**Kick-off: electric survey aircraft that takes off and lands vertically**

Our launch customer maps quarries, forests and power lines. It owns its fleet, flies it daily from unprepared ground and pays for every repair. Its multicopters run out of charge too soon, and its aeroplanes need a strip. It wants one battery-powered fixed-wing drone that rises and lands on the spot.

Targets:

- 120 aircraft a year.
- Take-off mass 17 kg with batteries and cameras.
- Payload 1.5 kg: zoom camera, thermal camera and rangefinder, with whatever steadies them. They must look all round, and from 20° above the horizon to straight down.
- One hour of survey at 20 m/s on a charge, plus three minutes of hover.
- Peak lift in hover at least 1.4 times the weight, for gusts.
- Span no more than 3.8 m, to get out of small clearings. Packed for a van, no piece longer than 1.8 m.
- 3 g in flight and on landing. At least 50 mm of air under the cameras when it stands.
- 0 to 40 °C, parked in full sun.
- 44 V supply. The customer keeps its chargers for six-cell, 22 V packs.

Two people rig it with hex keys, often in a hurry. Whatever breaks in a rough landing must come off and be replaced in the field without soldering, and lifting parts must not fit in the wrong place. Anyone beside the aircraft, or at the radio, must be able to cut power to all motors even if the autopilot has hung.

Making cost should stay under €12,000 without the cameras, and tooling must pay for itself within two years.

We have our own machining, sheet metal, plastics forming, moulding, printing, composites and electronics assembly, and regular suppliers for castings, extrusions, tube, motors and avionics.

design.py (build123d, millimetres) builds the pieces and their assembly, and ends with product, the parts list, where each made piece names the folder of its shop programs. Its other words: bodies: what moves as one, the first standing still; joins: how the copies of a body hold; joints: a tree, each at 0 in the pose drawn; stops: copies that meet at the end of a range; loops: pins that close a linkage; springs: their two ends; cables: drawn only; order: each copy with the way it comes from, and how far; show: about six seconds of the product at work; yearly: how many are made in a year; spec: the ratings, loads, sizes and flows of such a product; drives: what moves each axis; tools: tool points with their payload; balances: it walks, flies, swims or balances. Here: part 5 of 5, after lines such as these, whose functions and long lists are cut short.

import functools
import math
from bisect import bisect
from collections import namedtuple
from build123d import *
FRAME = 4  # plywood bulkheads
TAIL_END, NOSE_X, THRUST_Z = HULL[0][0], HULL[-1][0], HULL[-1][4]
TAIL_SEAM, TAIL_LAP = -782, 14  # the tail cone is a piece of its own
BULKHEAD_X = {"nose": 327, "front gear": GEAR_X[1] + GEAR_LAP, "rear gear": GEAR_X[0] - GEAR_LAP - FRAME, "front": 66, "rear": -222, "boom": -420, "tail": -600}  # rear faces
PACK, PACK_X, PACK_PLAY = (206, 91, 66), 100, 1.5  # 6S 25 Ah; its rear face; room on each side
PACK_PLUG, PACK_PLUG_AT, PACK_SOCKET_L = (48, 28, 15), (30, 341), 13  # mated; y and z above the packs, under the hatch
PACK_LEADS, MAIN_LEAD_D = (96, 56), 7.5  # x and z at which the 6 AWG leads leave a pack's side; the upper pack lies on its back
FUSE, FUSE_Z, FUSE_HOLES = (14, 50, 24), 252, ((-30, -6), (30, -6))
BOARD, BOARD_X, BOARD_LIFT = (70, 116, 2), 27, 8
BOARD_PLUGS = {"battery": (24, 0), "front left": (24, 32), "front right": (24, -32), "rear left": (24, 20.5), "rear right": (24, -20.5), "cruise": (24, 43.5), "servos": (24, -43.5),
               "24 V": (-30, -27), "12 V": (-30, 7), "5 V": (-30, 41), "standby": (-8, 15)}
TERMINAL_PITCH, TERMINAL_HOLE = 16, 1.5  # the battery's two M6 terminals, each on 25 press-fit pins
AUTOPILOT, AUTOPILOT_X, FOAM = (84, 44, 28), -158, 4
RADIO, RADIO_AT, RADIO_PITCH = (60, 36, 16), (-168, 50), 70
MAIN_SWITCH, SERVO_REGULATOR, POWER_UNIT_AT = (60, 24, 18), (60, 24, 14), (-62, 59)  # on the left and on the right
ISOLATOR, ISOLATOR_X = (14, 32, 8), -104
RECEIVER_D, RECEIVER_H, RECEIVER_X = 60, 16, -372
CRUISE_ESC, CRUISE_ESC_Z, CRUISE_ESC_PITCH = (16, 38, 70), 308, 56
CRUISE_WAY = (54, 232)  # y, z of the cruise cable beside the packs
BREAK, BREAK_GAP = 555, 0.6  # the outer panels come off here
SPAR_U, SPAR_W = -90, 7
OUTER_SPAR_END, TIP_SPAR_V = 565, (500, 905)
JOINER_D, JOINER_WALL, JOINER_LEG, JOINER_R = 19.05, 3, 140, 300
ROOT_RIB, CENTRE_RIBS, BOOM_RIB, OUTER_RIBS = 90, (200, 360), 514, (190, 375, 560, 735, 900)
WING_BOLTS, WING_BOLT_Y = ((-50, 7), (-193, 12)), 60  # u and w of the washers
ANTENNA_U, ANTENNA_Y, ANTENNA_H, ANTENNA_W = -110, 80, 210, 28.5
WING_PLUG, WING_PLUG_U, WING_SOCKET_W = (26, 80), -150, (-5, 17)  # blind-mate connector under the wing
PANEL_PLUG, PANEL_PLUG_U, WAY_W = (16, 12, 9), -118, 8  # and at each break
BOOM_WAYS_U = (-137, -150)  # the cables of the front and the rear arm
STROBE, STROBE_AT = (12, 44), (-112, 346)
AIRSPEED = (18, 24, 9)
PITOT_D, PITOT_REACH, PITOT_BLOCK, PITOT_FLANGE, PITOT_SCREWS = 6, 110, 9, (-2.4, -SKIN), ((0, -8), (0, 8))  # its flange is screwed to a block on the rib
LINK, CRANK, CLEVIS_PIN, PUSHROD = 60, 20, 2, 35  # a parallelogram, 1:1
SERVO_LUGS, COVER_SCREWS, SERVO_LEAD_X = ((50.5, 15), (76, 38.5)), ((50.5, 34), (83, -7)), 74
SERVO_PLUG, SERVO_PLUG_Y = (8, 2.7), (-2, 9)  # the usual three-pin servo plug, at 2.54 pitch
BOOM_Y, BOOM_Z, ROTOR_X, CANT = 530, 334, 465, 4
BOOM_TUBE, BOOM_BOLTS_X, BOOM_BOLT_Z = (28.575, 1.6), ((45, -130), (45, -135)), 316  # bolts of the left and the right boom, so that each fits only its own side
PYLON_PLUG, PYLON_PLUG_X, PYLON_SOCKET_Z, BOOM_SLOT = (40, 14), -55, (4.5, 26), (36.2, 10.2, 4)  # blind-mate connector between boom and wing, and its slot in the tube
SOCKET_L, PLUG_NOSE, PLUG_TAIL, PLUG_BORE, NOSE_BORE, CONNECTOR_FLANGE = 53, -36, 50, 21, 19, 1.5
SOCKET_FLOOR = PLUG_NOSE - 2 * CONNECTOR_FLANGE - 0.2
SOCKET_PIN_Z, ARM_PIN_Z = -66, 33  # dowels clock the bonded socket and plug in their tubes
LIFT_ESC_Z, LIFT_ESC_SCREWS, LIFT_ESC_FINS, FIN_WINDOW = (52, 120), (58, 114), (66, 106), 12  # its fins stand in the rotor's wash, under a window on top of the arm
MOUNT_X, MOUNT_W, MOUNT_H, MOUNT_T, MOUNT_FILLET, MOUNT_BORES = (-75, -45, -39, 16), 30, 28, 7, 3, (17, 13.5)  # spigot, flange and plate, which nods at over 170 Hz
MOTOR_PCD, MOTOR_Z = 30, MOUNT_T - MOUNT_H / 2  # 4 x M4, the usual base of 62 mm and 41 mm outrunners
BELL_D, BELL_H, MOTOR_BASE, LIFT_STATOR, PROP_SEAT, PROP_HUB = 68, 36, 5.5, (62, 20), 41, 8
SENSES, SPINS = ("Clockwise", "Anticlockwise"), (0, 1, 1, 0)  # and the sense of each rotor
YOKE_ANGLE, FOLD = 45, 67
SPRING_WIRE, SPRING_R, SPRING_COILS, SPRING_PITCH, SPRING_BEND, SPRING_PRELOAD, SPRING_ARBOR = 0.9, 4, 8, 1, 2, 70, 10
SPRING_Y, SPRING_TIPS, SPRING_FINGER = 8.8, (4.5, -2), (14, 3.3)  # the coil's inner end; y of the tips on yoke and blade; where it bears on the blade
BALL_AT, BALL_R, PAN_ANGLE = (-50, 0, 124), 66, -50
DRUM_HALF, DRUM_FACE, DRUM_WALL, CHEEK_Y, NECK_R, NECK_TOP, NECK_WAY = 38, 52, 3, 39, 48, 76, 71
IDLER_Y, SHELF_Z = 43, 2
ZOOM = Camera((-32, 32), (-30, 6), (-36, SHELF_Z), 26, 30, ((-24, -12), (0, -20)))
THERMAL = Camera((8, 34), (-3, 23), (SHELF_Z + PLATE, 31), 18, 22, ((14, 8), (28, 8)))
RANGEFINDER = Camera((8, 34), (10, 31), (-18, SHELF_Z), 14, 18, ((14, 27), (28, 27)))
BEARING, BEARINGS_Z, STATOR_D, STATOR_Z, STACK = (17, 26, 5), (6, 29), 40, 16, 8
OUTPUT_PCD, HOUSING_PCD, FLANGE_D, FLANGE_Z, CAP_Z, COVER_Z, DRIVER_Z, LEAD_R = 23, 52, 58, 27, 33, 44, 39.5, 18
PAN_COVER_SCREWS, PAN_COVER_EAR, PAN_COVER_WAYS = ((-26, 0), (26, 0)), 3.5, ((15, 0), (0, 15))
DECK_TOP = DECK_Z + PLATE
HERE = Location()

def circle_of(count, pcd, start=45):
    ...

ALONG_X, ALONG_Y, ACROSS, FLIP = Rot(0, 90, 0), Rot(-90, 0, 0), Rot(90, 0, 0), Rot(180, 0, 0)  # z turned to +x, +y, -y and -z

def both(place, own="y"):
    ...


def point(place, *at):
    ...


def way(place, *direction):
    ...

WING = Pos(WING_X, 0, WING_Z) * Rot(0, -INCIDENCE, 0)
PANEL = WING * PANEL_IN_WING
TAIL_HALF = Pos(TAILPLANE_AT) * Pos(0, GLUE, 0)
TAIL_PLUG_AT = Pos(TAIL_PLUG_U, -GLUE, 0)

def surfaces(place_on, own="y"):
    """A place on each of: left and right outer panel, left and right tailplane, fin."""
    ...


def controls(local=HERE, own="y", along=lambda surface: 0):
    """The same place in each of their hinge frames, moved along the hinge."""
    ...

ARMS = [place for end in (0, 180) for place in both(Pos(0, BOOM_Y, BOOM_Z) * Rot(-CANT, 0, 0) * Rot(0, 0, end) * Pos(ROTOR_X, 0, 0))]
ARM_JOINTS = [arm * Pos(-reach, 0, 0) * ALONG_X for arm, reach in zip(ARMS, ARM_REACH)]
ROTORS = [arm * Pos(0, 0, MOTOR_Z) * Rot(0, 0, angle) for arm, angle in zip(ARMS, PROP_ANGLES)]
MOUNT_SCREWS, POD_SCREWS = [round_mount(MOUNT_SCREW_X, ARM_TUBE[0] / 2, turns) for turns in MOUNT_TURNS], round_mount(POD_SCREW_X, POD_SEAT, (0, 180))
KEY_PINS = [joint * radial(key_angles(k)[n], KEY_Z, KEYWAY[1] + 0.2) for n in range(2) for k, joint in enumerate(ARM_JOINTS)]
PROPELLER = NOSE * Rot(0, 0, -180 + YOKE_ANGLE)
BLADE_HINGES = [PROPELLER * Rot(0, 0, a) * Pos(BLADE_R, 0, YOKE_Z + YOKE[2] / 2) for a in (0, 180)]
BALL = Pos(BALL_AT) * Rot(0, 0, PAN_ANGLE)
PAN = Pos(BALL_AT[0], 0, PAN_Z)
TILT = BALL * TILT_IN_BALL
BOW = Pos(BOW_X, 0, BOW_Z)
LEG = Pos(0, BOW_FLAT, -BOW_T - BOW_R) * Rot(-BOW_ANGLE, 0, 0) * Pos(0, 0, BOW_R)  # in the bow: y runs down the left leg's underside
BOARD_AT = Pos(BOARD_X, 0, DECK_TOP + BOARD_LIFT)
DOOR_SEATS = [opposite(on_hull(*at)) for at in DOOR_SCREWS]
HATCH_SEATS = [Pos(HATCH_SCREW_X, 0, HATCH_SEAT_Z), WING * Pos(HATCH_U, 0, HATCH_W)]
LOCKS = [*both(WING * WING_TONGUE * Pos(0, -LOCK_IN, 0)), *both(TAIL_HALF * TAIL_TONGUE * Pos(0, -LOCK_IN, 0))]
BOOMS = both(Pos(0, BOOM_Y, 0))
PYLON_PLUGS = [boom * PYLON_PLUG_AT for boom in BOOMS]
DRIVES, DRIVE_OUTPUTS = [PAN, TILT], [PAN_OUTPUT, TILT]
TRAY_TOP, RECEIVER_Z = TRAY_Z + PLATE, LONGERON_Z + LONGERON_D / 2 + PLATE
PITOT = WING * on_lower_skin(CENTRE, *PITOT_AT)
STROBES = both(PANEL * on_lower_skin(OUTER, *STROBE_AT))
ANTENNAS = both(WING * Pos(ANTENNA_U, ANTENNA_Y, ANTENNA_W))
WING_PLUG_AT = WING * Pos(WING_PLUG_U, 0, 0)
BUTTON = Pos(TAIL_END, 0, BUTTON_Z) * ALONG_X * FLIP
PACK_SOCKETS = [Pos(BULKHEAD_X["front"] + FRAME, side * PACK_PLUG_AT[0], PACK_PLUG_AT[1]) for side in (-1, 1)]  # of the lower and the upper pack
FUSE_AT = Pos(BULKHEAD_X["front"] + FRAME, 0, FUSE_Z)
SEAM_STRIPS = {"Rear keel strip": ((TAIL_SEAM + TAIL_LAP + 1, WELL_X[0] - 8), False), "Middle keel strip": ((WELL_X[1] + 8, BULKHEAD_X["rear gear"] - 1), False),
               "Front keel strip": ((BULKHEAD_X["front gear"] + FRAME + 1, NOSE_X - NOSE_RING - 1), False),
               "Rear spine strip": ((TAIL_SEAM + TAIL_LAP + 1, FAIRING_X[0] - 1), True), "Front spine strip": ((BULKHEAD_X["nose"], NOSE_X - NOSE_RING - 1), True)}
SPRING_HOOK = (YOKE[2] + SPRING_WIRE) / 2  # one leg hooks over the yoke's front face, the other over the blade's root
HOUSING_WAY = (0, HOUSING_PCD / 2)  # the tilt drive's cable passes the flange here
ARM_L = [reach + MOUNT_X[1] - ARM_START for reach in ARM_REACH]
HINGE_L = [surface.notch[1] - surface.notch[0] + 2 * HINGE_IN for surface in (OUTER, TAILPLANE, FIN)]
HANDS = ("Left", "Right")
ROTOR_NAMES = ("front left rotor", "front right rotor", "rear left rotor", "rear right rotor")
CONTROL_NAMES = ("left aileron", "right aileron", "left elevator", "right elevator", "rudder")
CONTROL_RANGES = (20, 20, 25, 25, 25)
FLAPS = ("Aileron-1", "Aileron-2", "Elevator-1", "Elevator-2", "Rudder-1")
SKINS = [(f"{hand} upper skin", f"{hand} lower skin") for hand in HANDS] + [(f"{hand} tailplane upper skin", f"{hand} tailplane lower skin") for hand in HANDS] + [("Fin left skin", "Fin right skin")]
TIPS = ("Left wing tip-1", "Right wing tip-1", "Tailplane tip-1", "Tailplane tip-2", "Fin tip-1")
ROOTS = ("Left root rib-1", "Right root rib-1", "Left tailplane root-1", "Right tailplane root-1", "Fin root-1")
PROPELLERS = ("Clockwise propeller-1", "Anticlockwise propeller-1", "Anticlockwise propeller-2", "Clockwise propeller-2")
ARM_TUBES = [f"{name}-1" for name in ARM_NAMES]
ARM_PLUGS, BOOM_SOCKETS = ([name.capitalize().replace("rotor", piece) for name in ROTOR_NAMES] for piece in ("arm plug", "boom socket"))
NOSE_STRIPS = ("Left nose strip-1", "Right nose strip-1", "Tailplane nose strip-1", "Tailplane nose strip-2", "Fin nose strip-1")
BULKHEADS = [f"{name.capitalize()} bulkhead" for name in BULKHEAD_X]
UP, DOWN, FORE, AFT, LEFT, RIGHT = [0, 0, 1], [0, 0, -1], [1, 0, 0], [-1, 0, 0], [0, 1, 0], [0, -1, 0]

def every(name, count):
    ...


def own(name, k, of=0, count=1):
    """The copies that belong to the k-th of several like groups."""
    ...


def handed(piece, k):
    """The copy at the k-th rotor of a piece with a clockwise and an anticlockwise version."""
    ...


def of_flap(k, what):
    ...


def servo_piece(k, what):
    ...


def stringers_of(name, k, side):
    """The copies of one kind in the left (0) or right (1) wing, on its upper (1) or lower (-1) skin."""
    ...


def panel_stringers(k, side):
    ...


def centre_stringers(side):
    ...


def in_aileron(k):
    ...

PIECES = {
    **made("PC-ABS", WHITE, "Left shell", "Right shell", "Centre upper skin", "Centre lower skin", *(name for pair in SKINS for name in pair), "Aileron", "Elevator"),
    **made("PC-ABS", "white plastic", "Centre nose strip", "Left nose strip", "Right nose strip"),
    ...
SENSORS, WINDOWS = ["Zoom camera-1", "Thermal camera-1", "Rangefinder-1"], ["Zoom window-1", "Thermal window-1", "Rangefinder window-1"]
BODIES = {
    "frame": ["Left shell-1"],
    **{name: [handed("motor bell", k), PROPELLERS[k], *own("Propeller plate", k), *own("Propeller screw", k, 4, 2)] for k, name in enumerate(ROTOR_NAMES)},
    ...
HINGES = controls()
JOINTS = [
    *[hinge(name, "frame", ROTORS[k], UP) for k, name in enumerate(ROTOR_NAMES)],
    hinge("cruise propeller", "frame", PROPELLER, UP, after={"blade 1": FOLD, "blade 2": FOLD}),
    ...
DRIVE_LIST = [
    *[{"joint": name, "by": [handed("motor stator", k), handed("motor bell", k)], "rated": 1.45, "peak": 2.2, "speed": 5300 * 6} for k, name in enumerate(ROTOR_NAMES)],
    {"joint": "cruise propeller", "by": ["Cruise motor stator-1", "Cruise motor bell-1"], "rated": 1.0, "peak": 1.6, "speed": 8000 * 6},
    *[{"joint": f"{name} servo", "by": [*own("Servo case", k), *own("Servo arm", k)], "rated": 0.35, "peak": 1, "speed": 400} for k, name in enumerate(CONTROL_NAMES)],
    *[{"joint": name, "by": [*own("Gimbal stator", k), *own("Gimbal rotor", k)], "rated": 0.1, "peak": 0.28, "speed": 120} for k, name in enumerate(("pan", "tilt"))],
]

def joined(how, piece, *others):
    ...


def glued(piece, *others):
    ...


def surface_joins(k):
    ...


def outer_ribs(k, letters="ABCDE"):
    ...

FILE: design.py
def panel_joins(k):
    n = k + 1
    return [*glued(f"Outer spar-{n}", ROOTS[k], *outer_ribs(k, "ABC"), f"Tip spar-{n}", f"Wing joiner-{n}"), *glued(f"Tip spar-{n}", *outer_ribs(k, "DE")), *joined("press", f"Wing joiner-{n}", f"Joiner pin-{n}"),
            *glued(f"{SKINS[k][0]}-1", *outer_ribs(k), *panel_stringers(k, 1)), *glued(f"{SKINS[k][1]}-1", *outer_ribs(k), *panel_stringers(k, -1), f"Strobe-{n}"),
            *[join for rib in outer_ribs(k, "ABC") for join in glued(rib, NOSE_STRIPS[k], *panel_stringers(k, 1), *panel_stringers(k, -1))],
            *glued(f"{HANDS[k]} boom rib-1", f"Panel socket-{n}", f"Pylon socket-{n}"), *joined("press", f"{HANDS[k]} boom rib-1", *own("Boom insert", k, 2, 2)),
            *glued(f"{HANDS[k]} boom tube-1", f"{HANDS[k]} pylon-1", f"Pylon plug-{n}", *own("Boom bolt sleeve", k, 2, 2), *(f"{socket}-1" for socket in BOOM_SOCKETS[k::2]))]


def arm_joins(k):
    n, plug, socket = k + 1, f"{ARM_PLUGS[k]}-1", f"{BOOM_SOCKETS[k]}-1"
    return [*glued(plug, ARM_TUBES[k], f"Arm connector-{n}", f"Controller connector-{n}"), *joined("press", plug, f"Arm pin-{n}"), *joined("press", f"Lift controller-{n}", f"Motor plug-{n}"),
            *glued(socket, f"Boom connector-{n}"), *joined("press", socket, *own("Key pin", k, 4, 2), f"Boom pin-{n}")]


def cartridge_joins(k):
    n = k + 1
    return [*glued(f"Drive housing-{n}", f"Gimbal stator-{n}"), *glued(f"Drive shaft-{n}", f"Gimbal rotor-{n}", f"Encoder ring-{n}"), *glued(("Pan cover-1", "Tilt cover-1")[k], f"Gimbal driver-{n}"),
            *glued(f"Drive shaft-{n}", *own("Bearing inner ring", k, 2, 2)), *joined("snap", f"Drive shaft-{n}", f"Retaining ring-{n}"),
            *glued(f"Drive housing-{n}", f"Bearing outer ring-{n}"), *glued(f"Drive cap-{n}", f"Bearing outer ring-{n + 2}"),
            *glued(f"Drive cap-{n}", *own("Lead sleeve", k, 1, k + 1))]


IN_SHELLS = [*(f"{name}-1" for name in (*BULKHEADS, *SEAM_STRIPS)), "Wing saddle-1", "Tail cone-1", "Nose ring-1", "Camera well-1", "Gear block-1"]
GEAR_BULKHEADS = ["Front gear bulkhead-1", "Rear gear bulkhead-1"]
CENTRE_FRAMES = ["Centre box-1", *every("Centre root rib", 2), *every("Centre rib A", 2), *every("Centre rib B", 2), "Left boom rib-1", "Right boom rib-1"]
# Screws without a lock nut are set with thread locker, except those of hatch, door, wing, booms and panel locks, which have a nylon patch
JOINS = [
    *glued("Left shell-1", "Right shell-1", *IN_SHELLS), *glued("Right shell-1", *IN_SHELLS, "Door frame-1"),
    *glued("Front bulkhead-1", "Deck-1", "Battery tray-1", "Wing saddle-1"), *glued("Rear bulkhead-1", "Deck-1", "Wing saddle-1"), *glued("Nose bulkhead-1", "Battery tray-1", "Hatch post-1"),
    *[join for longeron in every("Longeron", 2) for join in glued(longeron, "Rear bulkhead-1", "Boom bulkhead-1", "Tail bulkhead-1", "Tail cone-1")],
    *glued("Receiver shelf-1", "Boom bulkhead-1", "Rear bulkhead-1", "Satellite receiver-1"), *glued("Battery tray-1", *every("Battery stop", 2), "Gear block-1", *GEAR_BULKHEADS),
    *glued("Gear block-1", *GEAR_BULKHEADS), *glued("Foam pad-1", "Deck-1", "Autopilot-1"),
    *[[strap, held, "tie"] for strap in every("Battery strap", 2) for held in ("Battery tray-1", *every("Battery", 2))],  # closed by buckle and hook-and-loop
    *[[socket, plug, "press"] for socket, plug in zip(every("Battery socket", 2), every("Battery plug", 2))],  # held by the springs of their contacts
    *glued("Nose ring-1", "Firewall-1"), *glued("Gear block-1", "Gear plate-1"), *glued("Deck-1", "Pack isolator-1"),
    *glued("Front bulkhead-1", "Rear pack stop-1", "Middle keel strip-1"), *glued("Nose bulkhead-1", "Front pack stop-1", "Front keel strip-1", "Front spine strip-1"),
    *[join for name in ("Boom bulkhead-1", "Tail bulkhead-1") for join in glued(name, "Rear keel strip-1", "Rear spine strip-1")],
    *joined("press", "Wing saddle-1", *every("Wing insert", 4), *every("Saddle insert", 2)), *joined("press", "Door frame-1", *every("Door insert", 4)),
    *joined("press", "Hatch post-1", "Hatch insert-1"), *joined("press", "Centre box-1", "Hatch insert-2"),
    *glued("Leg bow-1", *every("Foot", 2)), *glued("Foot-1", "Foot sole-1"), *glued("Foot-2", "Foot sole-2"),
    *glued("Centre spar-1", *CENTRE_FRAMES), *glued("Centre lower skin-1", *CENTRE_FRAMES, "Pitot block-1"), *glued("Centre upper skin-1", *CENTRE_FRAMES, "Centre lower skin-1", "Wing fairing-1"),
    *[join for skin_name, side in (("Centre upper skin-1", 1), ("Centre lower skin-1", -1)) for join in glued(skin_name, "Centre nose strip-1", *centre_stringers(side), *stringers_of("Middle stringer", 0, side))],
    *[join for k in range(2) for letter in "AB" for join in glued(f"Centre rib {letter}-{k + 1}", "Centre nose strip-1", *stringers_of("Centre stringer", k, 1), *stringers_of("Centre stringer", k, -1))],
    *[join for rib in every("Centre root rib", 2) for join in glued(rib, *every("Middle stringer", 3))],
    *glued("Centre box-1", "Wing socket-1", *every("Antenna jack", 2), *every("Wing bolt sleeve", 4)), *glued("Pitot block-1", "Centre rib B-1", "Airspeed sensor-1"),
    *glued("Tail cone-1", "Arming button-1", "Ventral fin-1", "Ventral spar-1", "Fin spar-1", "Fin root-1", "Tail joiner-1", "Panel socket-3", "Panel socket-4"),
    *glued("Ventral fin-1", "Ventral spar-1", "Tail shoe-1"), *glued("Fin spar-1", "Fin root-1", "Fin tip-1"),
    *[join for k in range(5) for join in surface_joins(k)], *panel_joins(0), *panel_joins(1), *[join for k in range(4) for join in arm_joins(k)], *cartridge_joins(0), *cartridge_joins(1),
    *glued("Pan cover-1", "Slip ring stator-1"), *glued("Drive shaft-1", "Slip ring rotor-1"), *glued("Drum-1", *WINDOWS), *glued("Drum lid-1", "Gimbal controller-1"), *joined("press", "Neck-1", *every("Cheek dowel", 4)),
    *glued("Idler stub-1", "Drum lid-1", "Bearing inner ring-5"), *glued("Idler cheek-1", "Idler seat-1"),  # the outer ring floats in its O-ring, so that the cheek comes off
]


# ---------------------------------------------------------------- order of assembly

def put(what, source=None, travel=40, **more):
    return {"put": [what] if isinstance(what, str) else list(what), **({"from": source, "travel": travel} if source else {}), **more}


def group(name, *steps):
    return {"group": name, "steps": list(steps)}


def screwed(names, places, travel=20):
    """Screws and inserts, each along its own axis."""
    return [put(name, way(place, *UP), travel) for name, place in zip(names, places)]


def flap_group(k):
    out = way(controls(own="z")[k], *LEFT)
    return group(CONTROL_NAMES[k], put(FLAPS[k]), *[put(piece, [end * v for v in out], HINGE_L[0]) for piece, end in zip(in_aileron(k), (1, 1, -1))],
                 put(f"Flap cap-{k + 1}", out, 15), put(f"Flap cap-{k + 6}", [-v for v in out], 15), put(f"Horn-{k + 1}", way(HINGES[k], *DOWN), 20))


def link_group(k):
    along = way(HINGES[k], *FORE)
    return group(f"{CONTROL_NAMES[k]} link", put(f"Clevis-{k + 1}"), *[put(piece, along, 35) for piece in (f"Pushrod-{k + 1}", *own("Jam nut", k, 5, 2), f"Clevis-{k + 6}")])


def surface_group(k, *inside):
    """Built in the lower skin and closed with the upper one; then the control surface, the tip and the linkage."""
    name, n = CONTROL_NAMES[k], k + 1
    up, below, out = way(surfaces(lambda surface: HERE)[k], *UP), way(HINGES[k], *DOWN), way(controls(own="z")[k], *LEFT)
    servo = group(f"{name} servo", put([f"Servo case-{n}", f"Servo arm-{n}"]), put(f"Servo plug-{n}", [-v for v in out], 10))
    return [flap_group(k), link_group(k), servo, group(
        f"{name} surface", put(f"{SKINS[k][1]}-1"), *[put(piece, up) for piece in (*inside, servo_piece(k, "frame-1"))],
        *[put(piece, way(HINGES[k], *UP)) for piece in (of_flap(k, "spar"), f"Hinge block-{n}")], put(f"{SKINS[k][0]}-1", up), *[put(lug, way(HINGES[k], *AFT), 60) for lug in own("Hinge lug", k, count=k < 2)],
        put(f"@{name}", way(HINGES[k], *AFT), 60), put(of_flap(k, "hinge rod"), out, HINGE_L[k // 2] + 20), put(TIPS[k], out, 60),
        put(f"@{name} servo", below), put(own("Servo screw", k, 5, 2), below, 25), put(f"@{name} link", below, 20), put(own("Clevis pin", k, 5, 2), out, 10),
        put(servo_piece(k, "cover-1"), [-v for v in up]), put(own("Cover screw", k, 5, 2), [-v for v in up], 15))]


def panel_groups(k):
    n, out = k + 1, way(both(PANEL, "z")[k], *LEFT)
    inward, ahead, up = [-v for v in out], way(WING, *FORE), way(both(PANEL)[k], *UP)
    return [group(f"root {n}", put(ROOTS[k]), *screwed([f"Lock insert-{n}"], [LOCKS[k]], 10), put(f"Panel plug-{n}", way(both(WING, "z")[k], *RIGHT), 20)),
            group(f"spar {n}", put(f"Outer spar-{n}"), put(f"@root {n}", inward, 30), *[put(rib, out, OUTER_SPAR_END) for rib in outer_ribs(k, "ABC")], put(f"Tip spar-{n}", out, 80),
                  *[put(rib, out, 200) for rib in outer_ribs(k, "DE")], put(f"Wing joiner-{n}", inward, JOINER_LEG + 10), put(f"Joiner pin-{n}", ahead, 30),
                  put(panel_stringers(k, 1), up, 15), put(panel_stringers(k, -1), [-v for v in up], 15), put(NOSE_STRIPS[k], ahead, 20)),
            *surface_group(k, f"Strobe-{n}", f"@spar {n}")]


def tailplane_groups(k):
    n = k + 1
    return [group(f"root {n}", put(ROOTS[k]), *screwed([f"Lock insert-{n}"], [LOCKS[k]], 10), put(f"Panel plug-{n}", (RIGHT, LEFT)[k - 2], 20)), *surface_group(k, f"@root {n}", NOSE_STRIPS[k])]


def arm_group(k):
    """Only the plug is bonded: pod, motor, mount and controller come out again from the arm's outer end."""
    n, out, up = k + 1, way(ARM_JOINTS[k], *UP), way(ARMS[k], *UP)
    down = [-v for v in up]
    return [group(f"controller {n}", put(f"Lift controller-{n}"), put(f"Motor plug-{n}", out, 10)),
            group(ROTOR_NAMES[k], put(f"{ARM_PLUGS[k]}-1"), put(f"Arm connector-{n}", [-v for v in out], 20), put(f"Controller connector-{n}", out, 20),
                  put(f"Collar ring-{n}", out, 45), put(f"Collar-{n}", out, 70), put(ARM_TUBES[k], out), put(f"Arm pin-{n}", way(ARM_JOINTS[k], *LEFT), 35),
                  put(f"@controller {n}", out, ARM_L[k]), put(own("Lift controller screw", k, 4, 2), up, 10),
                  put(handed("motor mount", k), out), *screwed(own("Mount screw", k, 4, 2), [ARMS[k] * seat for seat in MOUNT_SCREWS[SPINS[k]]], 10),
                  put([handed(f"motor {part}", k) for part in ("base", "stator", "bell")], up), put(own("Lift motor screw", k, 4, 4), down, 15), put(f"Pod bottom-{n}", down), put(f"Pod top-{n}", up, 60),
                  *screwed(own("Pod screw", k, 4, 2), [ARMS[k] * seat for seat in POD_SCREWS], 15), put(f"Pod nose screw-{n}", up, 30))]


def boom_groups(k):
    """The leads of both sockets are drawn up through the tube's slot and soldered to the plug before it is bonded in."""
    corners = (k, k + 2)
    return [*[group(f"socket {j + 1}", put(f"{BOOM_SOCKETS[j]}-1"), put(f"Boom connector-{j + 1}", way(ARM_JOINTS[j], *UP), 60), *screwed(own("Key pin", j, 4, 2), KEY_PINS[j::4], 10)) for j in corners],
            group(f"boom {k + 1}", put(f"{HANDS[k]} pylon-1"), put(f"{HANDS[k]} boom tube-1", FORE, 310), put(own("Boom bolt sleeve", k, 2, 2), UP, 50),
                  *[put(f"@socket {j + 1}", way(ARM_JOINTS[j], *UP)) for j in corners], put(own("Boom pin", k, 2, 2), UP, 20), put(f"Pylon plug-{k + 1}", UP, 20))]


def bearing(n):
    return [f"Bearing inner ring-{n}", f"Bearing outer ring-{n}"]


def cartridge_groups(k):
    n, up = k + 1, way(DRIVES[k], *UP)
    return [group(f"cap {n}", put(f"Drive cap-{n}"), put(bearing(n + 2), [-v for v in up], 10)),
            group(f"cover {n}", put(("Pan cover-1", "Tilt cover-1")[k]), put(f"Gimbal driver-{n}", [-v for v in up], 12)),
            group(f"cartridge {n}", put(f"Drive housing-{n}"), put(bearing(n), up, 30), put(f"Gimbal stator-{n}", up, 25), put(f"Drive shaft-{n}", [-v for v in up], 45),
                  *[put(piece, up, 30) for piece in (f"Drive spacer-{n}", f"Gimbal rotor-{n}", f"Drive spacer-{n + 2}", f"@cap {n}", f"Retaining ring-{n}", f"Encoder ring-{n}")],
                  put(own("Lead sleeve", k, 1, k + 1), up, 10))]


WING_UP, WING_DOWN, BALL_LEFT, BALL_RIGHT = way(WING, *UP), way(WING, *DOWN), way(BALL, *LEFT), way(BALL, *RIGHT)
FIN_UP = way(controls(own="z")[4], *LEFT)
ORDER = [
    group("saddle", put("Wing saddle-1"), put(every("Wing insert", 4), WING_UP, 15), put(every("Saddle insert", 2), WING_UP, 15), put("Wing plug-1", WING_UP, 25), put(every("Saddle screw", 2), WING_UP, 15)),
    group("front bulkhead", put("Front bulkhead-1"), put([*every("Battery socket", 2), "Main fuse-1"], FORE), put(every("Bulkhead screw", 6), FORE), put(every("Bulkhead nut", 6), AFT)),
    group("tray", put("Battery tray-1"), put(every("Battery stop", 2), UP)),
    group("frame", put("Deck-1"), put("Foam pad-1", UP), put("Autopilot-1", UP), put(["Command radio-1", "Video radio-1"], UP), put(every("Radio screw", 4), UP), put(every("Radio nut", 4), DOWN),
          put(["Main switch-1", "Servo regulator-1", "Pack isolator-1"], UP), put(every("Deck screw", 4), UP), put(every("Deck nut", 4), DOWN),
          put(every("Board spacer", 4), UP), put("Power board-1", UP), put(every("Board screw", 4), UP), put(every("Board nut", 4), DOWN),
          put("@front bulkhead", FORE), put("Rear bulkhead-1", AFT), put("@tray", FORE), put(GEAR_BULKHEADS, DOWN, 130), put("Nose bulkhead-1", FORE), put("Cruise controller-1", FORE), put(every("Controller screw", 2), AFT, 15),
          put("Rear pack stop-1", FORE), put("Front pack stop-1", AFT), put("Hatch post-1", AFT), put("Hatch insert-1", UP, 10), put("@saddle", UP), put(every("Longeron", 2), AFT), put("Boom bulkhead-1", AFT, 380),
          put("Receiver shelf-1", UP, 100), put("Satellite receiver-1", UP, 100), put("Tail bulkhead-1", AFT, 200), put("Tail cone-1", AFT), put("Arming button-1", AFT, 25),
          *[put(f"{name}-1", UP if spine else DOWN, 20) for name, (_, spine) in SEAM_STRIPS.items()]),
    group("nose", put("Firewall-1"), put("Nose ring-1", FORE)),
    group("gear block", put("Gear block-1"), put("Gear plate-1", UP, 15)),
    group("door frame", put("Door frame-1"), *screwed(every("Door insert", 4), DOOR_SEATS, 10)),
    group("right half", put("Right shell-1"), put("@door frame", LEFT, 100)),
    group("legs", put("Leg bow-1"), *[put(f"Foot-{k + 1}", way(place, *LEFT), 25) for k, place in enumerate(both(BOW * LEG, "z"))], put(every("Foot sole", 2), DOWN, 10)),
    put("Left shell-1"),
    *[put(piece, RIGHT, 200) for piece in ("@frame", "@nose", "@gear block", "Camera well-1", "@right half")],
    put(["Cruise motor stator-1", "Cruise motor bell-1"], path=[[-215, 0, 0], [0, 0, 200]]), put(every("Cruise motor screw", 4), FORE, 15),
    put("@legs", DOWN), put(every("Bow screw", 4), DOWN, 25),
    # tail
    *tailplane_groups(2), *tailplane_groups(3), *surface_group(4, "Fin root-1", NOSE_STRIPS[4]), put("Panel socket-3", LEFT, 20), put("Panel socket-4", RIGHT, 20),
    put("Ventral spar-1", DOWN, 80), put("Ventral fin-1", DOWN, 130), put("Tail shoe-1", DOWN, 10), put("Fin spar-1", FIN_UP, 60), put("@rudder surface", FIN_UP, 200),
    put("Tail joiner-1", LEFT, 200), put("@left elevator surface", LEFT, 150), put("@right elevator surface", RIGHT, 150), put(["Lock screw-3", "Lock screw-4"], UP, 15),
    # gimbal
    *cartridge_groups(0), *cartridge_groups(1),
    group("sensors", put("Drum lid-1"), put("Zoom camera-1", DOWN), put("Rangefinder-1", DOWN), put(["Camera screw-1", "Camera screw-2", "Camera screw-5", "Camera screw-6"], UP, 15),
          put("Thermal camera-1", UP), put(["Camera screw-3", "Camera screw-4"], DOWN, 15), put("Gimbal controller-1", DOWN), put("Idler stub-1", BALL_LEFT, 12), put(bearing(5), BALL_LEFT, 12)),
    group("idler cheek", put("Idler cheek-1"), put("Idler seat-1", BALL_RIGHT, 15), put("Idler ring-1", BALL_RIGHT, 15)),
    group("drum", put("Motor cheek-1"), put("@cartridge 2", BALL_RIGHT), put("@cover 2", BALL_RIGHT), put(every("Tilt screw", 4), BALL_RIGHT, 25), put("Drum-1", BALL_LEFT, 20),
          put(every("Drum screw", 4), BALL_LEFT, 90), put(WINDOWS, way(BALL, *FORE), 10), put("@sensors", BALL_LEFT, 80), put(every("Lid screw", 3), BALL_LEFT, 15)),
    group("gimbal", put("Gimbal plate-1"), put("@cartridge 1", DOWN), put(every("Pan screw", 4), DOWN), put("@cover 1", UP), put(every("Pan cover screw", 2), UP),
          put(["Slip ring stator-1", "Slip ring rotor-1"], UP), put(every("Damper", 4), UP, 15), put(every("Damper nut", 4), DOWN, 15),
          put("Neck-1", DOWN), put(every("Neck screw", 4), DOWN, 25), put("@drum", DOWN, 120), put("@idler cheek", BALL_LEFT),
          *[put(own(piece, first, 1, 2), side, 20) for piece in ("Cheek dowel", "Cheek screw") for first, side in ((0, BALL_LEFT), (2, BALL_RIGHT))]),
    put("@gimbal", DOWN, 100), put(every("Damper screw", 4), UP, 150), *[put(every(f"Safety {piece}", 2), UP, 150) for piece in ("post", "washer", "screw")],
    # wing
    *[group(f"hardpoint {k + 1}", put(f"{hand} boom rib-1"), put(own("Boom insert", k, 2, 2), DOWN, 15), put(f"Pylon socket-{k + 1}", DOWN, 30),
            put(f"Panel socket-{k + 1}", (LEFT, RIGHT)[k], 20)) for k, hand in enumerate(HANDS)],
    group("centre spar", put("Centre box-1"), put("Hatch insert-2", WING_UP, 12), put("Wing socket-1", WING_DOWN, 30), put(every("Antenna jack", 2), WING_UP, 25), put("Centre spar-1", LEFT, 660),
          *[put(piece, (LEFT, RIGHT)[k], 480) for k in range(2) for piece in (f"Centre root rib-{k + 1}", f"Centre rib A-{k + 1}", f"Centre rib B-{k + 1}", f"@hardpoint {k + 1}")],
          *[put(pieces, source, 15) for side, source in ((1, WING_UP), (-1, WING_DOWN)) for pieces in (stringers_of("Middle stringer", 0, side), centre_stringers(side))],
          put("Centre nose strip-1", way(WING, *FORE), 20), put(every("Wing bolt sleeve", 4), WING_UP, 45)),
    group("centre wing", put("Centre lower skin-1"), *[put(piece, WING_UP) for piece in ("@centre spar", "Pitot block-1", "Airspeed sensor-1", "Centre upper skin-1", "Wing fairing-1")],
          put("Pitot probe-1", way(PITOT, *DOWN), 20), put(every("Pitot screw", 2), way(PITOT, *DOWN), 15)),
    put("@centre wing", WING_UP, 60), put(every("Wing washer", 4), WING_UP, 60), put(every("Wing bolt", 4), WING_UP, 60), put(every("Antenna", 2), WING_UP, 20),
    # the packs go in before booms and panels, and steady the aircraft on its narrow track; they stay unplugged until the propellers are on
    put("Battery-1", UP, 200), put("Battery-2", UP, 150), put(every("Battery strap", 2), in_place="tied"),
    *boom_groups(0), *boom_groups(1), put(["@boom 1"], DOWN), put(["@boom 2"], DOWN), put(every("Boom washer", 4), DOWN, 15), put(every("Boom bolt", 4), DOWN, 55),
    *[step for k in range(4) for step in (*arm_group(k), put(f"@{ROTOR_NAMES[k]}", way(ARM_JOINTS[k], *UP), 50))],
    *panel_groups(0), *panel_groups(1), put("@left aileron surface", LEFT, JOINER_LEG + 10), put("@right aileron surface", RIGHT, JOINER_LEG + 10), put(["Lock screw-1", "Lock screw-2"], WING_UP, 20),
    # door, propellers and hatch
    put("Door-1", RIGHT), *screwed(every("Door screw", 4), DOOR_SEATS, 15),
    group("folding propeller", put("Yoke-1"), *[step for k, place in enumerate(BLADE_HINGES) for step in (
        put(f"Folding blade-{k + 1}", way(place, *FORE), 20), put(f"Blade screw-{k + 1}", way(place, *RIGHT), 40),
        *[put(f"Blade {piece}-{k + 1}", way(place, *LEFT), 30) for piece in ("spacer", "spring", "washer", "nut")])]),
    put("@folding propeller", FORE, 250), put("Yoke set screw-1", way(PROPELLER, *LEFT), 12), *[put(piece, FORE) for piece in ("Yoke washer-1", "Yoke nut-1", "Spinner-1", "Spinner screw-1")],
    *[put(pieces, way(ROTORS[k], *UP), 25) for k in range(4) for pieces in (PROPELLERS[k], own("Propeller plate", k), own("Propeller screw", k, 4, 2))],
    put(every("Battery plug", 2), path=[[22, 0, 0], [0, 0, 100]]), put("Hatch-1", UP, 80), *screwed(every("Hatch screw", 2), HATCH_SEATS, 25),
]


# ---------------------------------------------------------------- cables

def run(place, *rows, on="frame"):
    """Points of a cable in a frame; each row is x, y, z and the cable's heading there."""
    return [[on, point(place, x, y, z), way(place, *heading)] for x, y, z, heading in rows]


def cable(d, colour, *runs):
    return {"d": d, "finish": f"{colour} rubber", "through": [stop for stops in runs for stop in stops]}


def cores(d, colours, place, *runs):
    """Single cores laid side by side, spread in the xy plane of a place."""
    shifts = [(place * Pos(x, y, 0)).position - place.position for x, y in circle_of(len(colours), d / math.sin(math.pi / len(colours)), 0)]
    return [cable(d, colour, [[on, point(Pos(shift), *at), heading] for stops in runs for on, at, heading in stops]) for colour, shift in zip(colours, shifts)]


def servo_lead(*runs):
    """Ground, supply and signal."""
    return cores(1.3, ("black", "red", "orange"), Location(Plane((0, 0, 0), z_dir=(1, 2, 1))), *runs)


def twin(*lefts):
    """Cables of the left side, and their mirror images."""
    over = lambda v: [v[0], -v[1], v[2]]
    return [*lefts, *({**left, "through": [[on, over(at), over(heading)] for on, at, heading in left["through"]]} for left in lefts)]


def at_board(plug, heading=UP, aside=0):
    return run(BOARD_AT, (BOARD_PLUGS[plug][0], BOARD_PLUGS[plug][1] + aside, BOARD[2], heading))


def at_autopilot(end, y, heading=UP):
    return run(Pos(AUTOPILOT_X, 0, DECK_TOP + FOAM), (end * 31, y, 13, heading))


def at_wing_plug(y):
    return run(WING_PLUG_AT, (0, y, -20, UP))


def at_radio(y, end, heading):
    return run(Pos(RADIO_AT[0], y, DECK_TOP), (end * RADIO[0] / 2, 0, 9, heading))


def at_power_unit(side, x, y, heading=UP):
    """On top of the main switch (1) or the servo regulator (-1)."""
    return run(Pos(POWER_UNIT_AT[0], side * POWER_UNIT_AT[1], DECK_TOP), (x, y, (MAIN_SWITCH if side > 0 else SERVO_REGULATOR)[2], heading))


def at_isolator(y, heading=UP):
    return run(Pos(ISOLATOR_X, 0, DECK_TOP), (0, y, ISOLATOR[2] - 2, heading))

def lift_feed(k):
    """From the board to the wing's plug; from its socket through the ribs to the pylon's; and from that plug along the boom, past the bolt's sleeve, to an arm's socket."""
    rear = k // 2
    u, bolt, ahead, inner = BOOM_WAYS_U[rear], BOOM_BOLTS_X[0][rear], (FORE, AFT)[rear], (-143, -151)[rear]
    plug = ("front left", "rear left")[rear]
    y = BOARD_PLUGS[plug][1]
    return [cable(7, "black", at_board(plug), run(HERE, (24, y, 298, AFT), (-30, y, 310, (-1, 0, 0.3))), at_wing_plug(y - 2)),
            cable(7, "black", run(WING, (inner, WING_PLUG[1] / 2, 11, LEFT), (inner, ROOT_RIB, 11, LEFT), (u, CENTRE_RIBS[0], 9, LEFT), (u, BOOM_Y - PYLON_PLUG[1] / 2, 9, LEFT))),
            cable(7, "black", run(PYLON_PLUGS[0], (9 * ahead[0], 0, -5, (ahead[0], 0, -1))), run(BOOMS[0], (PYLON_PLUG_X + 36 * ahead[0], 3, BOOM_Z, ahead), (bolt, 8.5, BOOM_Z, ahead)),
                  run(ARM_JOINTS[k], (0, 0, -70, UP), (0, 0, SOCKET_FLOOR - 12, UP)))]


def to_servo(k):
    """With a bight of slack, so that the servo comes out of its frame to be unplugged."""
    return run(controls(own="z")[k], (SERVO_LEAD_X - 13, -30, 0, LEFT), (SERVO_LEAD_X, -16, 0, LEFT), (SERVO_LEAD_X, SERVO_PLUG_Y[0], 0, LEFT))


def down_the_tail(y, z):
    """From the autopilot through the bulkheads' upper windows into the tail cone."""
    return run(HERE, (BULKHEAD_X["rear"], y / 2, 296, AFT), (BULKHEAD_X["boom"], y, 296, AFT), (BULKHEAD_X["tail"], y, 288, AFT), (TAIL_SEAM + 18, y, z, AFT), (TAIL_SEAM - 10, y, z, AFT))


def phases(place, on):
    return cores(0.9, ("black", "red", "yellow"), place, run(place, (LEAD_R - 0.5, 0, DRIVER_Z, DOWN), (LEAD_R - 0.5, 0, STATOR_Z + STACK + 3.6, DOWN), on=on))


def to_pan_driver(k):
    return run(PAN, (*PAN_COVER_WAYS[k], 56, DOWN), (*PAN_COVER_WAYS[k], DRIVER_Z + 1.6, DOWN))


def to_slip_ring(x, y):
    return run(PAN, (x, y, COVER_Z + 14, DOWN), (x, y, COVER_Z + 2, DOWN))


def down_the_neck(side):
    """From the slip ring down the pan shaft and across the neck into one cheek."""
    return run(BALL, (0, 2 * side, NECK_TOP + 19, DOWN), (0, 2 * side, NECK_WAY + 7, DOWN), (0, 9 * side, NECK_WAY, (0, side, 0)), (0, (CHEEK_Y - 3) * side, NECK_WAY + 0.5, (0, side, 0)),
               (0, (CHEEK_Y + 3) * side, NECK_WAY - 6, DOWN), (0, (CHEEK_Y + 2.5) * side, 43, DOWN), on="camera fork")


def pack_leads(k):
    """From the contacts of a pack's plug forward in a free bow under the hatch and down to the pack's side; and from its socket to the isolator."""
    side, socket = (-1, 1)[k], PACK_SOCKETS[k]
    x, z = PACK_X + PACK_LEADS[0], TRAY_TOP + (PACK_LEADS[1], 2 * PACK[2] - PACK_LEADS[1])[k]
    return [*(cable(d, colour, run(socket, (PACK_SOCKET_L + 1, side * aside, 0, FORE), (PACK_PLUG[0], side * aside, 0, FORE)),
                    run(HERE, (160 - aside, side * (36 + aside), 346 + 6 * k, (1, 0.4 * side, 0)), (x - aside, side * 58, 316, (0, 0.2 * side, -1)), (x - aside, side * 59, z + 22, DOWN), (x - aside, side * PACK[1] / 2, z, (0, -side, -0.5))))
              for d, colour, aside in ((MAIN_LEAD_D, "black", -6), (2.5, "white", 0), (MAIN_LEAD_D, "red", 6))),
            cable(2.5, "black", run(socket, (10, 0, -PACK_PLUG[2] / 2, DOWN)), run(HERE, (66, side * 24, 318, (-1, -0.4 * side, 0)), (20, side * 10, 312, AFT), (-84, side * 10, 284, (-1, 0, -0.4))), at_isolator(side * 10, DOWN))]


def socket_leads(k):
    """The inner pole of a pack's socket goes to the fuse, which links the packs; of the outer ones, minus goes to the board and plus to the main switch."""
    side, socket, below = (-1, 1)[k], PACK_SOCKETS[k], -PACK_PLUG[2] / 2
    onward = (run(HERE, (66, -22, 309, (-1, 0.9, -0.9))) + at_board("battery", DOWN, -TERMINAL_PITCH / 2),
              run(HERE, (56, 48, 312, (-1, 0.5, 0)), (-60, 59, 304, (-1, 0, -0.2))) + at_power_unit(1, -26, 0, DOWN))[k]
    return [cable(MAIN_LEAD_D, ("black", "red")[k], run(socket, (7, 6 * side, below, DOWN)), onward),
            cable(MAIN_LEAD_D, ("red", "black")[k], run(socket, (7, -6 * side, below, DOWN)), run(FUSE_AT, (7, 18 * side, FUSE[2] / 2, DOWN)))]


PAIR, QUAD = ("red", "black"), ("red", "white", "black", "green")  # supply; supply and a data pair
VIDEO = ("orange", "yellow", "blue", "brown")  # two Ethernet pairs
# Cables of 2.5 mm and more have several cores, except those between packs, fuse, main switch and board. Rails, with peaks taken at the 40 V of used packs:
#   44 V, 64 A in hover, 100 A in transition, 190 A peak (4 x 37 + 37 + 5): two packs, each with its protection board and 240 A plug, in series through the 200 A fuse -> main switch -> power board, on 6 AWG
#     -> a 50 A fuse and an XT60 each -> wing, pylon and arm plugs (2 x 12 AWG in PTFE, and a signal pair from the autopilot) -> four lift controllers, 60 A -> lift motors, 37 A peak, with their parking sensors
#     -> 50 A fuse -> cruise controller, 60 A (2 x 12 AWG; its signal lead comes from the autopilot) -> cruise motor, 37 A peak
#   7.4 V, 2 x 12 A, of which 10.3 peak: 5 A fuse -> servo regulator, either half of which carries all -> two leads -> autopilot's servo rail -> five servos, 2 A each at stall, and both strobes
#   24 V, 5 A, of which 3.3 peak: converter on the board -> pan driver, 1.5 A; and through the slip ring, 1.8 A, the tilt driver and the gimbal controller, which feeds the cameras 12 V and 5 V
#   12 V, 5 A, of which 0.8: converter on the board -> both radios, and nothing else
#   5 V, 5 A, of which 1: converter on the board -> autopilot -> satellite receiver, airspeed sensor and isolator
# Each rail leaves the board by a plug that fits no other: 24 V by a 4-way JST XH, 12 V by a 4-way PH, 5 V by a 6-way PH
# The 12 V and 5 V converters hang on the main switch's standby output, and stay on. The switch conducts only while its loop is closed through the stop button and the command radio's kill contact:
# either one takes the power off all motors, servos and the gimbal, without the autopilot. The kill contact stays closed if the link is lost
# Each pack reports volts and heat through its own channel of the isolator, since the upper one stands 25 V above ground; the main switch reports the current
# One data pair joins autopilot, both gimbal drivers and gimbal controller. Each gimbal driver reads its own encoder ring. No axis has a friction brake
# Video runs on two pairs of its own from the gimbal controller's encoder through the idler stub and the slip ring to the video radio; with supply and data, 8 of the ring's 12 ways are taken
CABLES = [
    *pack_leads(0), *pack_leads(1), *socket_leads(0), *socket_leads(1),
    cable(MAIN_LEAD_D, "red", at_power_unit(1, 26, 0), run(HERE, (-10, 50, 296, (1, -0.5, 0.5)), (16, 28, 314, (1, -0.9, 0)), (42, 10, 298, (1, -0.3, -1.2))), at_board("battery", DOWN, TERMINAL_PITCH / 2)),
    cable(3, "red", at_power_unit(1, 27, -8), run(HERE, (-10, 32, 286, (1, -0.8, 0))), at_board("standby", DOWN)),
    cable(2.5, "black", at_power_unit(1, -27, -8), run(HERE, (-108, 32, 288, (-1, -1, 0))), at_autopilot(1, 14, DOWN)),
    cable(2.5, "yellow", at_power_unit(1, -27, 8), run(HERE, (-108, 60, 282, (-1, -0.4, -0.3))), at_radio(RADIO_AT[1] + 5, 1, AFT)),
    cable(2.5, "yellow", run(BUTTON, (0, 0, -18, DOWN)), run(HERE, (-930, 0, 250, FORE), (TAIL_SEAM, 15, 242, FORE), (-690, 0, 266, (1, 0, 0.5)), (BULKHEAD_X["tail"], 0, 298, FORE), (BULKHEAD_X["boom"], 28, 304, FORE), (BULKHEAD_X["rear"], 42, 300, FORE), (-116, 66, 296, FORE)),
          at_power_unit(1, -27, 10, DOWN)),
    cable(2.5, "black", at_isolator(0), run(HERE, (-114, 2, 281, AFT)), at_autopilot(1, 2, DOWN)),
    cable(7, "black", at_board("cruise"), run(HERE, (70, 50, 284, (1, 0.3, 0)), (136, *CRUISE_WAY, FORE), (284, *CRUISE_WAY, FORE), (308, 51, 240, (1, -0.3, 0.5)), (329, 38, 256, (1, -0.9, 1)),
                                              (340, 12, CRUISE_ESC_Z - CRUISE_ESC[1] / 2, (0, -0.5, 1)))),
    cable(2.5, "orange", run(HERE, (AUTOPILOT_X + 19, -6, 282, FORE), (-60, -40, 292, (1, -0.4, 0)), (70, -52, 284, (1, 0, -0.3)), (136, -CRUISE_WAY[0], CRUISE_WAY[1], FORE), (284, -CRUISE_WAY[0], CRUISE_WAY[1], FORE),
                              (308, -51, 240, (1, 0.3, 0.5)), (329, -38, 256, (1, 0.9, 1)), (340, -12, CRUISE_ESC_Z - CRUISE_ESC[1] / 2, (0, 0.5, 1)))),
    cable(6, "black", run(HERE, (BULKHEAD_X["nose"] + FRAME + CRUISE_ESC[0], 0, CRUISE_ESC_Z, FORE), (440, 0, 289, FORE), (467, 0, THRUST_Z + 19, (0.4, 0, -1)))),
    cable(4, "red", at_board("5 V"), run(HERE, (-22, 38, 282, AFT), (-106, 16, 292, AFT)), at_autopilot(1, 10, DOWN)),
    cable(4, "red", at_board("servos"), run(HERE, (30, -48, 288, (-1, -0.2, 0)), (-16, -58, 286, AFT)), at_power_unit(-1, 26, 0, DOWN)),
    *[cable(5, "red", at_power_unit(-1, -26, y), run(HERE, (-106, y - 34, 290, (-1, 1.2, 0))), at_autopilot(1, y - 6, DOWN)) for y in (-6, 6)],
    cable(6, "black", at_autopilot(1, -12), run(HERE, (-104, -8, 304, FORE), (-80, -2, 312, (1, 0, 0.4))), at_wing_plug(0)),
    *[cable(3, "red", at_board("12 V", aside=2 * side), run(HERE, (-24, side * 28, 276, (-1, side, -0.2)), (-60, side * 41, 266, AFT), (-108, side * 42, 264, AFT)), at_radio(side * (RADIO_AT[1] - 4), 1, AFT)) for side in (1, -1)],
    *cores(1.6, PAIR, HERE, at_board("24 V", aside=2), run(HERE, (-20, -14, 275, (-1, 1, 0))), to_pan_driver(0)),
    *cores(1.6, PAIR, HERE, at_board("24 V", aside=-2), run(HERE, (-26, -18, 280, (-1, 0.6, 0))), to_slip_ring(4, -2)),
    cable(2.5, "black", at_autopilot(1, 6), run(HERE, (-100, 18, 284, FORE)), to_pan_driver(1)),
    cable(2.5, "black", at_autopilot(1, -2), run(HERE, (-104, 0, 288, FORE), (-70, 3, 278, (1, 0, -0.5))), to_slip_ring(-2, 4)),
    cable(3, "black", at_radio(-RADIO_AT[1] + 10, 1, FORE), run(HERE, (-72, -18, 274, (1, 0.6, 0))), to_slip_ring(-2, -3)),
    *twin(cable(2.5, "black", at_radio(RADIO_AT[1] + 10, 1, FORE), run(HERE, (-112, 50, 300, (0.6, -0.3, 1)), (-72, 16, 320, (1, -0.6, 0.2))), at_wing_plug(9))),
    *twin(cable(3, "black", run(HERE, (AUTOPILOT_X - AUTOPILOT[0] / 2, 12, 266, AFT), (-213, 25, 266, LEFT)), at_radio(RADIO_AT[1] - 12, -1, FORE))),
    cable(3, "black", run(HERE, (AUTOPILOT_X - 19, 0, 282, AFT), (BULKHEAD_X["rear"], 0, 282, AFT), (RECEIVER_X + RECEIVER_D / 2, 0, RECEIVER_Z + 6, AFT))),
    # tail
    *twin(*servo_lead(at_autopilot(-1, 12), down_the_tail(12.5, 276), run(HERE, (-850, 11, 270, AFT), (-928, 3, 268, AFT), (-948, 2, 284, UP)), run(TAIL_HALF * TAIL_PLUG_AT, (0, -PANEL_PLUG[1], 0, LEFT)))),
    *twin(*servo_lead(run(TAIL_HALF * TAIL_PLUG_AT, (0, PANEL_PLUG[1], 0, LEFT)), to_servo(2))),
    *servo_lead(at_autopilot(-1, 0), down_the_tail(16.5, 275.5), run(HERE, (-850, 15, 264, AFT), (-915, 6, 263, (-1, -0.2, 0)), (-934, 0, 282, UP), (-928, 0, 304, (0.2, 0, 1))),
                run(HINGES[4], (SERVO_LEAD_X, 92, 0, RIGHT)), to_servo(4)),
    # wing
    *twin(*lift_feed(0)), *twin(*lift_feed(2)),
    *twin(cable(4, "orange", run(WING, (-144, WING_PLUG[1] / 2, 4, LEFT), (-140, WING_BOLT_Y, 4, (0.3, 1, 0)), (-130, ROOT_RIB, 6, (0.2, 1, 0)), (PANEL_PLUG_U - 4, CENTRE_RIBS[0], 10, LEFT), (PANEL_PLUG_U, BOOM_RIB, WAY_W, LEFT),
                                (PANEL_PLUG_U, BREAK - PANEL_PLUG[1], WAY_W, LEFT)))),
    *twin(cable(2.5, "black", run(WING, (-139.5, WING_PLUG[1] / 2, 3, LEFT), (-138, WING_BOLT_Y - 5, 3, (0.3, 1, 0)), (ANTENNA_U - 10, ANTENNA_Y, 3, FORE)), run(ANTENNAS[0], (0, 0, -16, UP)))),
    cable(2.5, "black", run(WING, (-150, WING_PLUG[1] / 2, 3, LEFT), (-138, ROOT_RIB, 3, (0.2, 1, 0)), (-118, CENTRE_RIBS[0], 5, (0.2, 1, 0)), (-107, 235, 12, (0.5, 1, 0.5)), (SPAR_U, 262, 22.5, (0.8, 1, 0)), (-74, 290, 11, (0.6, 1, -0.4))),
          run(PITOT, (0, -AIRSPEED[1] / 2, PITOT_BLOCK + AIRSPEED[2] / 2, LEFT))),
    *twin(*servo_lead(run(PANEL, (PANEL_PLUG_U - 3, PANEL_PLUG[1] - BREAK_GAP, WAY_W, LEFT), *[(PANEL_PLUG_U - 2, v, WAY_W, LEFT) for v in OUTER_RIBS[:3]]), to_servo(0))),
    *twin(cable(2.5, "red", run(PANEL, (PANEL_PLUG_U + 3, PANEL_PLUG[1] - BREAK_GAP, WAY_W, LEFT), (PANEL_PLUG_U + 3, OUTER_RIBS[0], WAY_W, LEFT)), run(STROBES[0], (0, -STROBE[1] / 2 - 3, 3, LEFT)))),
    # arms
    *[cable(7, "black", run(joint, (0, 0, PLUG_NOSE + 11, UP), (5.8, 0, ARM_PIN_Z - 8, UP), (5.8, 0, PLUG_TAIL - 12, UP))) for joint in ARM_JOINTS],
    *[cable(5, "black", run(joint, (0, 0, LIFT_ESC_Z[1] + 10, UP)), run(arm, (MOUNT_X[1], 0, -3, FORE), (5 - BELL_D / 2, 0, MOTOR_Z + 2.8, FORE))) for joint, arm in zip(ARM_JOINTS, ARMS)],
    # gimbal
    *phases(PAN, "frame"), *phases(TILT, "camera fork"),
    *cores(0.8, QUAD, BALL * Rot(45, 0, 0), down_the_neck(-1), run(TILT, (0, 32, 4, (0, -1, 0.3)), (*HOUSING_WAY, 11, UP), (*HOUSING_WAY, CAP_Z + 1, UP), (0, 20, DRIVER_Z + 0.8, RIGHT), on="camera fork")),
    *cores(1.2, QUAD + VIDEO, BALL * Rot(45, 0, 0), down_the_neck(1), run(BALL, (0, 54, 22, (0, 0.3, -1)), (0, 56, 7, DOWN), (0, IDLER_Y + 6, 0, RIGHT), on="camera fork"),
          run(BALL, (0, DRUM_HALF - 4, -1.5, RIGHT), (-13, 24, -3, AFT), on="camera drum")),
    *cores(0.9, QUAD, BALL * ACROSS, run(BALL, (-25, 9, -3, RIGHT), (-25, ZOOM.y[1], -3, RIGHT), on="camera drum")),
    *cores(0.9, QUAD, BALL * ALONG_X, run(BALL, (-13, 18, -4, FORE), (RANGEFINDER.x[0], 18, -8, FORE), on="camera drum")),
    *cores(0.9, QUAD, BALL * Rot(0, 45, 0), run(BALL, (-13, 13.5, -4, FORE), (-4, 13.5, 4, UP), (THERMAL.x[0], 13.5, 14, FORE), on="camera drum")),
]

product = {
    "name": "VTOL fixed-wing survey drone",
    "yearly": 120,
    "pieces": PIECES,
    "bodies": BODIES,
    "joins": JOINS,
    "joints": JOINTS,
    "stops": [{"joint": f"blade {k + 1}", "at": end, "between": [f"Folding blade-{k + 1}", "Yoke-1"]} for k in range(2) for end in (0, FOLD)],
    "springs": [{"copy": f"Blade spring-{k + 1}", "from": ["cruise propeller", point(place, -SPRING_R, SPRING_TIPS[0], SPRING_HOOK)],
                 "to": [f"blade {k + 1}", point(place * Rot(0, FOLD, 0), SPRING_FINGER[0], SPRING_TIPS[1], SPRING_FINGER[1])]} for k, place in enumerate(BLADE_HINGES)],
    "loops": [{"between": [f"{name} link", name], "at": point(HINGES[k], 0, 0, -CRANK), "axis": way(HINGES[k], *LEFT)} for k, name in enumerate(CONTROL_NAMES)],
    "drives": DRIVE_LIST,
    "tools": [{"on": "Gimbal plate-1", "at": list(BALL_AT), "payload_kg": 1.5}],  # the camera mount's rating; the gimbal drawn takes 1 kg of it
    "balances": True,
    "cables": CABLES,
    "order": ORDER,
    "show": [{"move": {f"{name} servo": limit for name, limit in zip(CONTROL_NAMES, CONTROL_RANGES)}, "seconds": 0.6},
             {"move": {f"{name} servo": -limit for name, limit in zip(CONTROL_NAMES, CONTROL_RANGES)}, "seconds": 0.6},
             {"move": {**{f"{name} servo": 0 for name in CONTROL_NAMES}, **dict(zip(ROTOR_NAMES, (-720, 720, 720, -720))), "blade 1": FOLD, "blade 2": FOLD}, "seconds": 1.6},
             {"move": {**dict(zip(ROTOR_NAMES, (-1080, 1080, 1080, -1080))), "cruise propeller": -720, "tilt": 90, "pan": -PAN_ANGLE}, "seconds": 1.6, "steady": True},
             {"move": {"cruise propeller": -1440, "tilt": 30, "pan": 180}, "seconds": 1.6, "steady": True}],
    "spec": {"size": [None, 3400, None], "grams": 17000, "volts": 44,
             "loads": [{"on": "Clockwise motor base-1", "newtons": 75, "way": way(ARMS[0], *UP)}, {"on": "Yoke-1", "newtons": 60, "way": FORE},
                       {"on": "Outer spar-1", "newtons": 150, "way": UP, "at": point(PANEL, SPAR_U, 480, SPAR_W)}, {"joint": "left aileron servo", "newton_metres": 1}]},
}
